**Background**

Small workshops build battery packs for bicycles, lamps and storage from standard 18650 lithium-ion cells. They need a staggered cell holder bracket that keeps 36 upright cells in order while nickel strip is welded to both ends. Afterwards it stays inside the wrapped pack as a spacer. The maker is a plastics moulder with money for one simple tool and no labour for assembly before packing.

**Goals**

- Hold four rows of nine cells, each row shifted by half a pitch against the next.
- Let the builder add further rows of nine with the same product.
- Leave both ends of every cell open to the welding electrodes.
- Need no adhesive, screws or curing time.
- Let one failed cell be replaced, once wrap and nickel are cut, without taking the block apart.

**Constraints**

- Volume: 100,000 sets a year, each for 36 cells.
- Cells: sleeved, 18.2 to 18.5 mm in diameter (18.4 mm nominal), 65 mm long, 45 g each, bought by the pack builder.
- Pitch in a row: 19 ± 0.1 mm, with a 9.5 mm shift between rows, to suit stamped nickel strip.
- Sleeves of neighbouring cells: at least 0.4 mm apart.
- Holder: at least 0.3 mm back from both cell ends.
- Filled block: at most 215 × 90 mm in plan.
- Holder mass: at most 120 g a set.
- Before welding, the block is stood up and carried, supported from below. Each cell must resist sliding endwise with at least twice its own weight.
- Material beside the cells: flame class UL 94 V-0 at the thickness used, keeping its shape at 80 °C.

## Design

## What 19 mm leaves between the cells

Two 18.4 mm cells at a 19 mm pitch stand 0.6 mm apart; two of 18.5 mm stand 0.5 mm apart. Whatever separates cells within a row must fit there.

The loads are small. A cell weighs 0.045 × 9.81 = 0.44 N, so it needs about 0.9 N of endwise grip. The filled block weighs 36 × 45 g plus the holder, about 1.7 kg. Welds and wrap hold the finished pack, so the holder's own grip only has to last through handling.

## Strips between the rows, not frames around the ends

| Option | Result at the brief's limits |
|---|---|
| Two end frames with closed round bores | An 18.6 mm bore at a 19 mm pitch leaves a 0.4 mm web between neighbours in a row. The number of rows is fixed by the tool. |
| Low strips, one near each cell end | Eight pieces for four rows, and nothing ties the two levels together until the cells are in. |
| Full-height strips, one in front of each row | Four pieces from one tool. Seats are open at the side, and another row needs only another strip. **Chosen.** |

A fifth strip behind the last row would bring the set to 5 × 25 = 125 g, over the limit. The last row is therefore held from one side only. The front strip keeps nine empty seats for another row.

Each strip has nine whole seats on each face, those of one face 9.5 mm from those of the other. Its length is 9 × 19 + 9.5 + 2 × 0.75 = 182 mm. It is symmetric about its middle rib, so it works either way up. The first and third strips are turned over. Standing the third half a pitch to the left instead would leave the last cell of the second row in a half seat, gripped only by the strip in front.

## A wavy wall that sets the row spacing

The seats are 18.6 mm in diameter, and the cells lie on their floors. With nominal cells the rows are 17.2 mm apart. The seat axes of opposite faces are √(9.5² + 17.4²) = 19.82 mm apart, which leaves a wall of 19.82 − 18.6 = 1.22 mm. The 90 mm depth limit leaves 12 mm over, so moulding sets this wall, not space.

Behind each seat floor the wall swells into a crest 3.15 mm thick. Two flutes per seat, 1.6 mm deep, core it out to 1.55 mm. The 36 flutes remove about 6.4 mm² × 25 mm each, or 6 g a strip. Without them a set would weigh about 124 g and miss the target.

## Gripping a cell without a snap

A seat that wraps past half a circle would snap shut, but it fails twice here. It is an undercut for a tool that opens square to the strip, so it needs slides. Its prongs would also cross the row's centre line, where the next strip's prongs come from the other side.

So the prongs stop at 8.2 mm from the strip's middle plane, short of the cell axis at 8.6 mm, and grip by friction. Facing prongs keep a gap of 17.2 − 2 × 8.2 = 0.8 mm. Squeeze between rows then passes through cells and walls, not through prong tips.

The mouth between two pinching prongs is 18.05 mm. At the end of its flats the push per side is:

- 18.2 mm cell: 0.06 mm
- 18.4 mm cell: 0.155 mm
- 18.5 mm cell: 0.20 mm

## Why neighbouring cells are pinched at different heights

If one prong pinched the cells on both sides, it would be 19 − 18.05 = 0.95 mm wide in a gap of 0.64 mm. It could not spring, only be crushed.

Three ribs solve this for nominal cells. The top and bottom ribs pinch every second cell, and the middle rib those between. Each prong between two seats has one flat that presses and a back flared by 14°. Between nominal cells the back has about 0.23 mm of room near the tip for a push of 0.155 mm. The prong tapers from 3.3 mm at crest height to 0.5 mm at the tip. Tip corners of R0.2 lead the cell in and spare its sleeve.

The ribs are 4.5 mm thick and 29.25 mm apart between centres, which makes the strip 63 mm high. Centred on a 65 mm cell, it stays 1 mm back from each end. A 64 mm strip would stay only 0.5 mm back, and a 0.3 mm gate scar would leave 0.2 mm of that, 0.1 mm short of the brief. There is no end lip, so both terminals stay open and a cell can be pushed out lengthwise.

## One moulding, four times

| Piece | Per set | Material | Process |
|---|---|---|---|
| Spacer strip | 4 | ABS V0, black | Injection moulding, two-plate tool, no slides |
| 18650 cell | 36, from the pack builder | Bought | None |

A set needs four strips, so the year needs 400,000. At an estimated 15 s a shot, one cavity takes 400,000 × 15 / 3600 ≈ 1,700 hours.

ABS is tough and is sold in flame-retardant grades, though the check below finds the prongs overstressed and too thin for the usual V-0 listing. The tool opens square to the strip's faces. Rib faces, end faces and flute ends have 1.5° of draft toward one face of the strip and 0.5° toward the other, so the moulding stays on the ejector half. The pinching flats are parallel to the opening, but only about 1.5 mm long. Gates go on one long edge, clear of the seats; scars trimmed to 0.3 mm stay within the 1 mm setback.

The maker buys in no parts and packs the four strips loose, with nothing to assemble.

## Stacking against a fence

1. Lay the first strip flat, its edge on 1 mm lands of a fence.
2. Press nine cells in from the side, their ends against the fence.
3. Press the next strip onto the row, turned over from the one before, seat by seat from one end.
4. Repeat to four strips and four rows.
5. Stand the block up, supported from below, then weld and wrap.

The fence levels the cells, since the seats have no end stop.

## Check against the brief

| Target | Verdict |
|---|---|
| Four staggered rows of nine | Met |
| More rows with the same product | Met: nine empty seats at the front |
| Cell ends open | Met: nothing covers them |
| No adhesive, screws or curing | Met |
| One cell replaceable | To be tested: about 20 N estimated to push out an inner cell |
| 100,000 sets a year | Met on the estimated 15 s cycle; even twice that takes only about 3,300 of the year's 8,760 hours |
| Cells of 18.2 to 18.5 mm | To be tested once the prongs are reshaped for less strain: the largest are expected to leave the prongs a slight set as drawn |
| Pitch 19 ± 0.1 mm, shift 9.5 mm | Missed by estimate with the largest cells: made at 19 and 9.5 mm, but pinched rows stretch to an estimated 19.09 mm where one face is filled, and 18.5 mm cells stretch them to 19 + 0.09 × 0.20 / 0.155 = 19.12 mm. The seats must be moulded a few hundredths closer, by an amount to be found on trial strips milled from the new plastic; this costs some grip and some of the gap between sleeves |
| Sleeves 0.4 mm apart | Met: 0.5 mm between 18.5 mm cells, less the few hundredths by which the seats move closer, and the prongs between them, over 0.5 mm thick where they touch, keep them from closing up |
| 0.3 mm back from cell ends | Met: 1 mm along the edges, and 1 − 0.3 = 0.7 mm at a gate scar |
| 215 × 90 mm | Met: about 182 × 78 mm |
| 120 g a set | To be checked once the plastic is chosen: about 23.5 cm³ × 1.05 g/cm³ = 25 g a strip, 100 g a set in ABS, but a denser flame-retardant grade of 1.2 g/cm³ would give about 113 g |
| Grip of twice the cell's weight | To be tested: about 1 N a seat estimated for an 18.2 mm cell with the mouth 0.05 mm too wide, against 2 × 0.44 = 0.88 N. Cells in the last row have one seat each, and creep can use up the difference, so the prongs must first be reworked for more grip |
| V-0 at the thickness used | Missed with the usual grades: they are listed from 1.5 mm; the wall is 1.2 mm and the tips 0.5 mm. The ABS must give way to a plastic listed V-0 at the tips' thickness, probably a flame-retardant polycarbonate; at 1.2 g/cm³ the set stays at about 113 g, but grip and strain have to be worked out again |
| Shape kept at 80 °C | To be tested on filled strips of the new plastic, as its prongs are under load |

Weak spots still to be mended:

- At an estimated strain of 1.1%, a nominal cell puts 2300 × 0.011 = 25 MPa into the prong's skin, just over my 24 MPa allowance though under the 40 MPa yield; an 18.5 mm cell puts in 25 × 0.20 / 0.155 = 32 MPa. The grip also relaxes as the ABS creeps. The prongs must be reshaped to bend with less strain.
- Two 18.5 mm cells side by side leave about 0.18 mm for a 0.20 mm push, so a prong's back can touch the neighbour. It must be flared further.
- A finger can bend the free prongs at the front and ends until the pack is wrapped, and the pitch leaves no room to thicken those between seats. The end ones must be thickened outward, and the front ones need a cover until wrapping.
- The unwrapped block must not be lifted by one cell. Even at rest it asks 1.7 × 9.81 = 17 N, and an 18.2 mm cell may grip with only about 1 N a seat. A 5 g knock asks 1.7 × 9.81 × 5 = 83 N, where an inner cell grips with about 20 N. The packing must carry this warning.

Open points, not yet in the model that follows:

- Plastic for the strips
- Seat spacing
- Prong shape and mouth width

All three hold up its release, since the tool is cut from it.

design.py (build123d, millimetres) builds the pieces and their assembly, and ends with product, the parts list, where each made piece names the folder of its shop programs. Its other words: joins: how the copies of a body hold; flexible: thin and springy; order: each copy with the way it comes from, and how far; part_of: the larger machine; yearly: how many are made in a year; spec: the ratings, loads, sizes and flows of such a product; tools: tool points with their payload.

FILE: design.py
"""Staggered 18650 cell holder: four alike wavy spacer strips and four rows of nine cells."""

from math import cos, radians, sin, tan

from build123d import *


# Layout
ROWS = 4
SEATS = 9
PITCH = 19
ROW_PITCH = 17.2
STAGGER = PITCH / 2

# Bought cell, standard size 18650
CELL_D = 18.4
CELL_H = 65
SHOULDER_R = 0.8
SLEEVE_T = 0.15
SLEEVE_OPENING = 13.5
RING_T = 0.2
RING_HOLE = 11
CAP_PROUD = 0.2
CAP_H = 1.5
CAP_TOP_D = 9
CAP_R = 0.5
CAP_FOOT_D = 10.4
CAP_T = 0.4
VENTS = 5
VENT_L = 3
VENT_W = 1.2
SLEEVE_H = CELL_H - CAP_PROUD
CRIMP_Z = SLEEVE_H - SLEEVE_T - RING_T
CAP_FOOT_Z = CELL_H - CAP_H
CAP_RIM_D = RING_HOLE + 2 * CAP_T

# Spacer strip, for sleeved cells of 18.2 to 18.5; the largest leave the prongs a slight set
SEAT_PLAY = 0.2
SEAT_D = CELL_D + SEAT_PLAY  # mates with cell 18650
SEAT_Y = (ROW_PITCH + SEAT_PLAY) / 2  # the cell lies on the seat's floor, which sets the row pitch
PINCH = 0.35  # a pair of prongs springs open by so much as the cell goes in
MOUTH = CELL_D - PINCH
FLARE = 14  # degrees on a prong's back, which leave it room to spring toward the next cell
TIP_R = 0.2  # lead-in that spares the sleeve
END_LAND = 0.75  # from the last prong's centre line to the end face
STRIP_L = SEATS * PITCH + STAGGER + 2 * END_LAND
STRIP_H = 63  # centred on the cells, so that edges and gate scars stay clear of both welding faces
OVER_CRESTS = 7.5
OVER_PRONGS = 16.4
CREST_R = 1.5
RIBS = 3
RIB_T = 4.5
RIB_PITCH = (STRIP_H - RIB_T) / (RIBS - 1)
FLUTE_D = 5.5
FLUTE_DEPTH = 1.6
FRONT_DRAFT = 1.5  # degrees from the strip's middle plane
BACK_DRAFT = 0.5  # less, so that the moulding stays on the ejector half
FRONT_SLOPE, BACK_SLOPE = tan(radians(FRONT_DRAFT)), tan(radians(BACK_DRAFT))
FIRST_SEAT_X = -((SEATS - 1) * PITCH + STAGGER) / 2
FRONT, BACK = Rot(Z=0), Rot(Z=180)  # the back face is the front face turned half round


def seat_places(face, count=SEATS + 1):
    """Seat axes on one face of the strip; the last is the half seat at its end."""
    return [face * Pos(FIRST_SEAT_X + i * PITCH, -SEAT_Y) for i in range(count)]


def drafted_outline(width):
    """Corners (y, across) of a section that narrows by the draft toward both faces of the strip."""
    reach, half = ROW_PITCH / 2, width / 2
    side = [(reach, half - BACK_SLOPE * reach), (0, half), (-reach, half - FRONT_SLOPE * reach)]
    return side + [(y, -across) for y, across in reversed(side)]


def mouth(pinching):
    """Section of a seat between two prongs: narrowed by two flats that pinch the cell, or flared."""
    with BuildSketch() as section:
        Circle(SEAT_D / 2)
        if pinching:
            Rectangle(MOUTH, PITCH, mode=Mode.INTERSECT)
        else:
            Trapezoid(SEAT_D / cos(radians(FLARE)), SEAT_D / 2 * sin(radians(FLARE)), 90 - FLARE,
                      align=(Align.CENTER, Align.MIN))
    return section.sketch


def flutes(slope):
    """The hollows in one seat's floor, between the ribs, which core out the crest behind."""
    radius, half = FLUTE_D / 2, (RIB_PITCH - RIB_T) / 2
    floor = half - slope * radius
    with BuildPart() as hollows:
        with BuildSketch(Plane.XZ):
            with GridLocations(0, RIB_PITCH, 1, RIBS - 1):
                Polygon((0, -half), (radius, -floor), (radius, floor), (0, half), align=None)
        revolve(axis=Axis.Z)
    return Pos(Y=SEAT_D / 2 + FLUTE_DEPTH - radius) * hollows.part


def blank_plan(depth):
    """The strip's plan, with its drafted end faces, before the seats are cut."""
    with BuildSketch() as plan:
        Polygon(*drafted_outline(STRIP_L), rotation=90)
        Rectangle(2 * STRIP_L, depth, mode=Mode.INTERSECT)
    return plan.sketch


def make_spacer_strip():
    with BuildPart() as strip:
        # Ribs at top, middle and bottom, of which the seats leave round-tipped prongs. The outer ribs pinch
        # every second cell and the middle rib those between, so that each prong presses on one cell only
        for tier in range(RIBS):
            with BuildSketch(Plane.XY.offset((tier - 1) * RIB_PITCH)) as rib:
                add(blank_plan(OVER_PRONGS))
                for first in (0, 1):
                    with Locations(seat_places(FRONT)[first::2] + seat_places(BACK)[first::2]):
                        add(mouth(pinching=first == tier % 2), mode=Mode.SUBTRACT)
                corners = rib.vertices().group_by(Axis.Y)
                fillet(corners[0] + corners[-1], TIP_R)
            extrude(amount=RIB_T, both=True)

        # Draft on the ribs' flat faces
        with BuildSketch(Plane.YZ):
            Rectangle(ROW_PITCH, 2 * STRIP_H)
            with GridLocations(0, RIB_PITCH, 1, RIBS):
                Polygon(*drafted_outline(RIB_T), mode=Mode.SUBTRACT)
        extrude(amount=STRIP_L, both=True, mode=Mode.SUBTRACT)

        # Wavy wall with rounded crests
        with BuildSketch() as wall:
            add(blank_plan(OVER_CRESTS))
            with Locations(seat_places(FRONT) + seat_places(BACK)):
                Circle(SEAT_D / 2, mode=Mode.SUBTRACT)
            inner = STRIP_L / 2 - END_LAND
            fillet(wall.vertices().filter_by_position(Axis.X, -inner, inner), CREST_R)
        extrude(amount=RIB_PITCH, both=True)

        # Flutes in the whole seats
        for face, slope in ((FRONT, FRONT_SLOPE), (BACK, BACK_SLOPE)):
            with Locations(seat_places(face, SEATS)):
                add(flutes(slope), mode=Mode.SUBTRACT)
    return strip.part


def make_cell():
    """Steel can in its shrink sleeve, which is drawn in over both ends."""
    with BuildPart() as cell:
        with BuildSketch():
            Circle(CELL_D / 2)
        extrude(amount=SLEEVE_H)
        fillet(cell.edges().filter_by(GeomType.CIRCLE), SHOULDER_R)

        # The sleeve's openings; the lower one bares the negative terminal
        with BuildSketch(Plane.XY, Plane.XY.offset(SLEEVE_H)):
            Circle(SLEEVE_OPENING / 2)
        extrude(amount=SLEEVE_T, both=True, mode=Mode.SUBTRACT)

        # Room for the ring under the sleeve's lip, and for the cap
        add(make_cell_ring(), mode=Mode.SUBTRACT)
        with BuildSketch(Plane.XY.offset(CAP_FOOT_Z - CAP_T)):
            Circle(CAP_RIM_D / 2)
        extrude(amount=CAP_H + CAP_T, mode=Mode.SUBTRACT)
    return cell.part


def make_cell_cap():
    """Vented positive cap on its sealing disc, crimped into the can."""
    foot, top = CAP_FOOT_D / 2, CAP_TOP_D / 2
    with BuildPart() as cap:
        with BuildSketch(Plane.XY.offset(CRIMP_Z)):
            Circle(CAP_RIM_D / 2)
        extrude(amount=CAP_FOOT_Z - CAP_T - CRIMP_Z)
        offset(amount=-CAP_T, openings=cap.faces().sort_by(Axis.Z)[-1])

        # Hollow button
        with BuildSketch(Plane.XZ) as button:
            Polygon((foot, CAP_FOOT_Z), (top, CELL_H), (0, CELL_H), (0, CELL_H - CAP_T),
                    (top - CAP_T, CELL_H - CAP_T), (foot - CAP_T, CAP_FOOT_Z), align=None)
            fillet(button.vertices().group_by(Axis.Y)[-1].sort_by(Axis.X)[-1], CAP_R)
        revolve(axis=Axis.Z)

        # Vents through its flank
        with BuildSketch(Plane.XY.offset(CAP_FOOT_Z)):
            with PolarLocations((foot + top) / 2, VENTS, start_angle=90):
                Ellipse(VENT_W / 2, VENT_L / 2)
        extrude(amount=CAP_H, mode=Mode.SUBTRACT)
    return cap.part


def make_cell_ring():
    """Insulating washer on the crimp, trapped under the sleeve."""
    with BuildPart() as ring:
        with BuildSketch(Plane.XY.offset(CRIMP_Z)):
            Circle(CELL_D / 2 - SHOULDER_R)
            Circle(RING_HOLE / 2, mode=Mode.SUBTRACT)
        extrude(amount=RING_T)
    return ring.part


def cells_of(row):
    """Numbers of the cells in a row; row 0 is the front one."""
    return range(row * SEATS + 1, (row + 1) * SEATS + 1)


if __name__ == "__main__":
    strip, cell, cap, ring = make_spacer_strip(), make_cell(), make_cell_cap(), make_cell_ring()
    cell_places = [Location((i * PITCH + row % 2 * STAGGER, row * ROW_PITCH, 0))
                   for row in range(ROWS) for i in range(SEATS)]
    # A strip stands in front of each row, the first and third upside down.
    before = [Location((-FIRST_SEAT_X, (row - 0.5) * ROW_PITCH, CELL_H / 2)) for row in range(ROWS)]
    assembly = Compound(children=[
        before[0] * Rot(X=180) * strip,  # Spacer strip-1
        before[1] * strip,  # Spacer strip-2
        before[2] * Rot(X=180) * strip,  # Spacer strip-3
        before[3] * strip,  # Spacer strip-4
        *[place * cell for place in cell_places],  # Cell
        *[place * cap for place in cell_places],  # Cell cap
        *[place * ring for place in cell_places],  # Cell ring
    ])

# The maker sells the strips; the cells are the pack builder's, unconnected, and the holder only holds them
BOUGHT_CELL = {"bought": "flat-top Li-ion cell 18650, 3.7 V 2.5 Ah", "prop": True}
FROM_BEHIND = {"from": [0, 1, 0], "travel": 30}

# The block is pressed together dry, from the front: a strip, its row of ready-sleeved cells, the next strip.
# The seats have no end lip: a fence levels the cell ends, and lands on it hold the strips back to the cells' middle.
order = []
for row in range(ROWS):
    order.append({"put": [f"Spacer strip-{row + 1}"], **FROM_BEHIND})
    cells = [f"{name}-{n}" for n in cells_of(row) for name in ("Cell", "Cell cap", "Cell ring")]
    order.append({"put": cells, **FROM_BEHIND})

product = {
    "name": "Staggered 18650 cell holder",
    "yearly": 100000,
    "pieces": {
        # A row of spring clips: the prongs and the wall are 0.5 to 1.6 thick where they bend
        "Spacer strip": {"folder": "spacer_strip", "material": "ABS V0", "finish": "black plastic", "flexible": True},
        # Sleeved can, cap and ring are one flat-top cell of 45 g
        "Cell": {**BOUGHT_CELL, "material": "steel", "finish": "#1468c0 plastic", "grams": 44.3},
        "Cell cap": {**BOUGHT_CELL, "material": "steel", "finish": "nickel", "grams": 0.6},
        "Cell ring": {**BOUGHT_CELL, "material": "PET", "finish": "#c9ced2 plastic", "grams": 0.1},
    },
    # Each strip's prongs pinch the rows in front of it and behind it; friction holds the block until it is wrapped
    "joins": [[f"Cell-{n}", f"Spacer strip-{k + 1}", "clamp"]
              for k in range(ROWS) for row in (k - 1, k) if row >= 0 for n in cells_of(row)],
    "order": order,
    "part_of": "battery pack",
    "spec": {
        "mates": [["Spacer strip-2", "cell holder 18650", [SEATS // 2 * PITCH, 0, 0], [0, 0, 1]],
                  ["Cell-1", "cell 18650"]],
        # The new cell pushes any old one out along its axis, with an insulating disc between them: about 20 N
        "swap": {"pull": [0, 0, 1], "grip": "Cell-14", "live": False, "tools": True},
        # Size and mass of the four strips as they stand; filled, the block is 78 deep, 65 high and weighs 1.7 kg
        "size": [STRIP_L, (ROWS - 1) * ROW_PITCH + OVER_PRONGS, STRIP_H],
        "grams": 100,
        # The holder carries no current: the pack builder adds nickel strip, fuse, protection board and wrap.
        "volts": 3.7, "amps": 5, "ka": 0.1, "watts_lost": 0,
    },
}
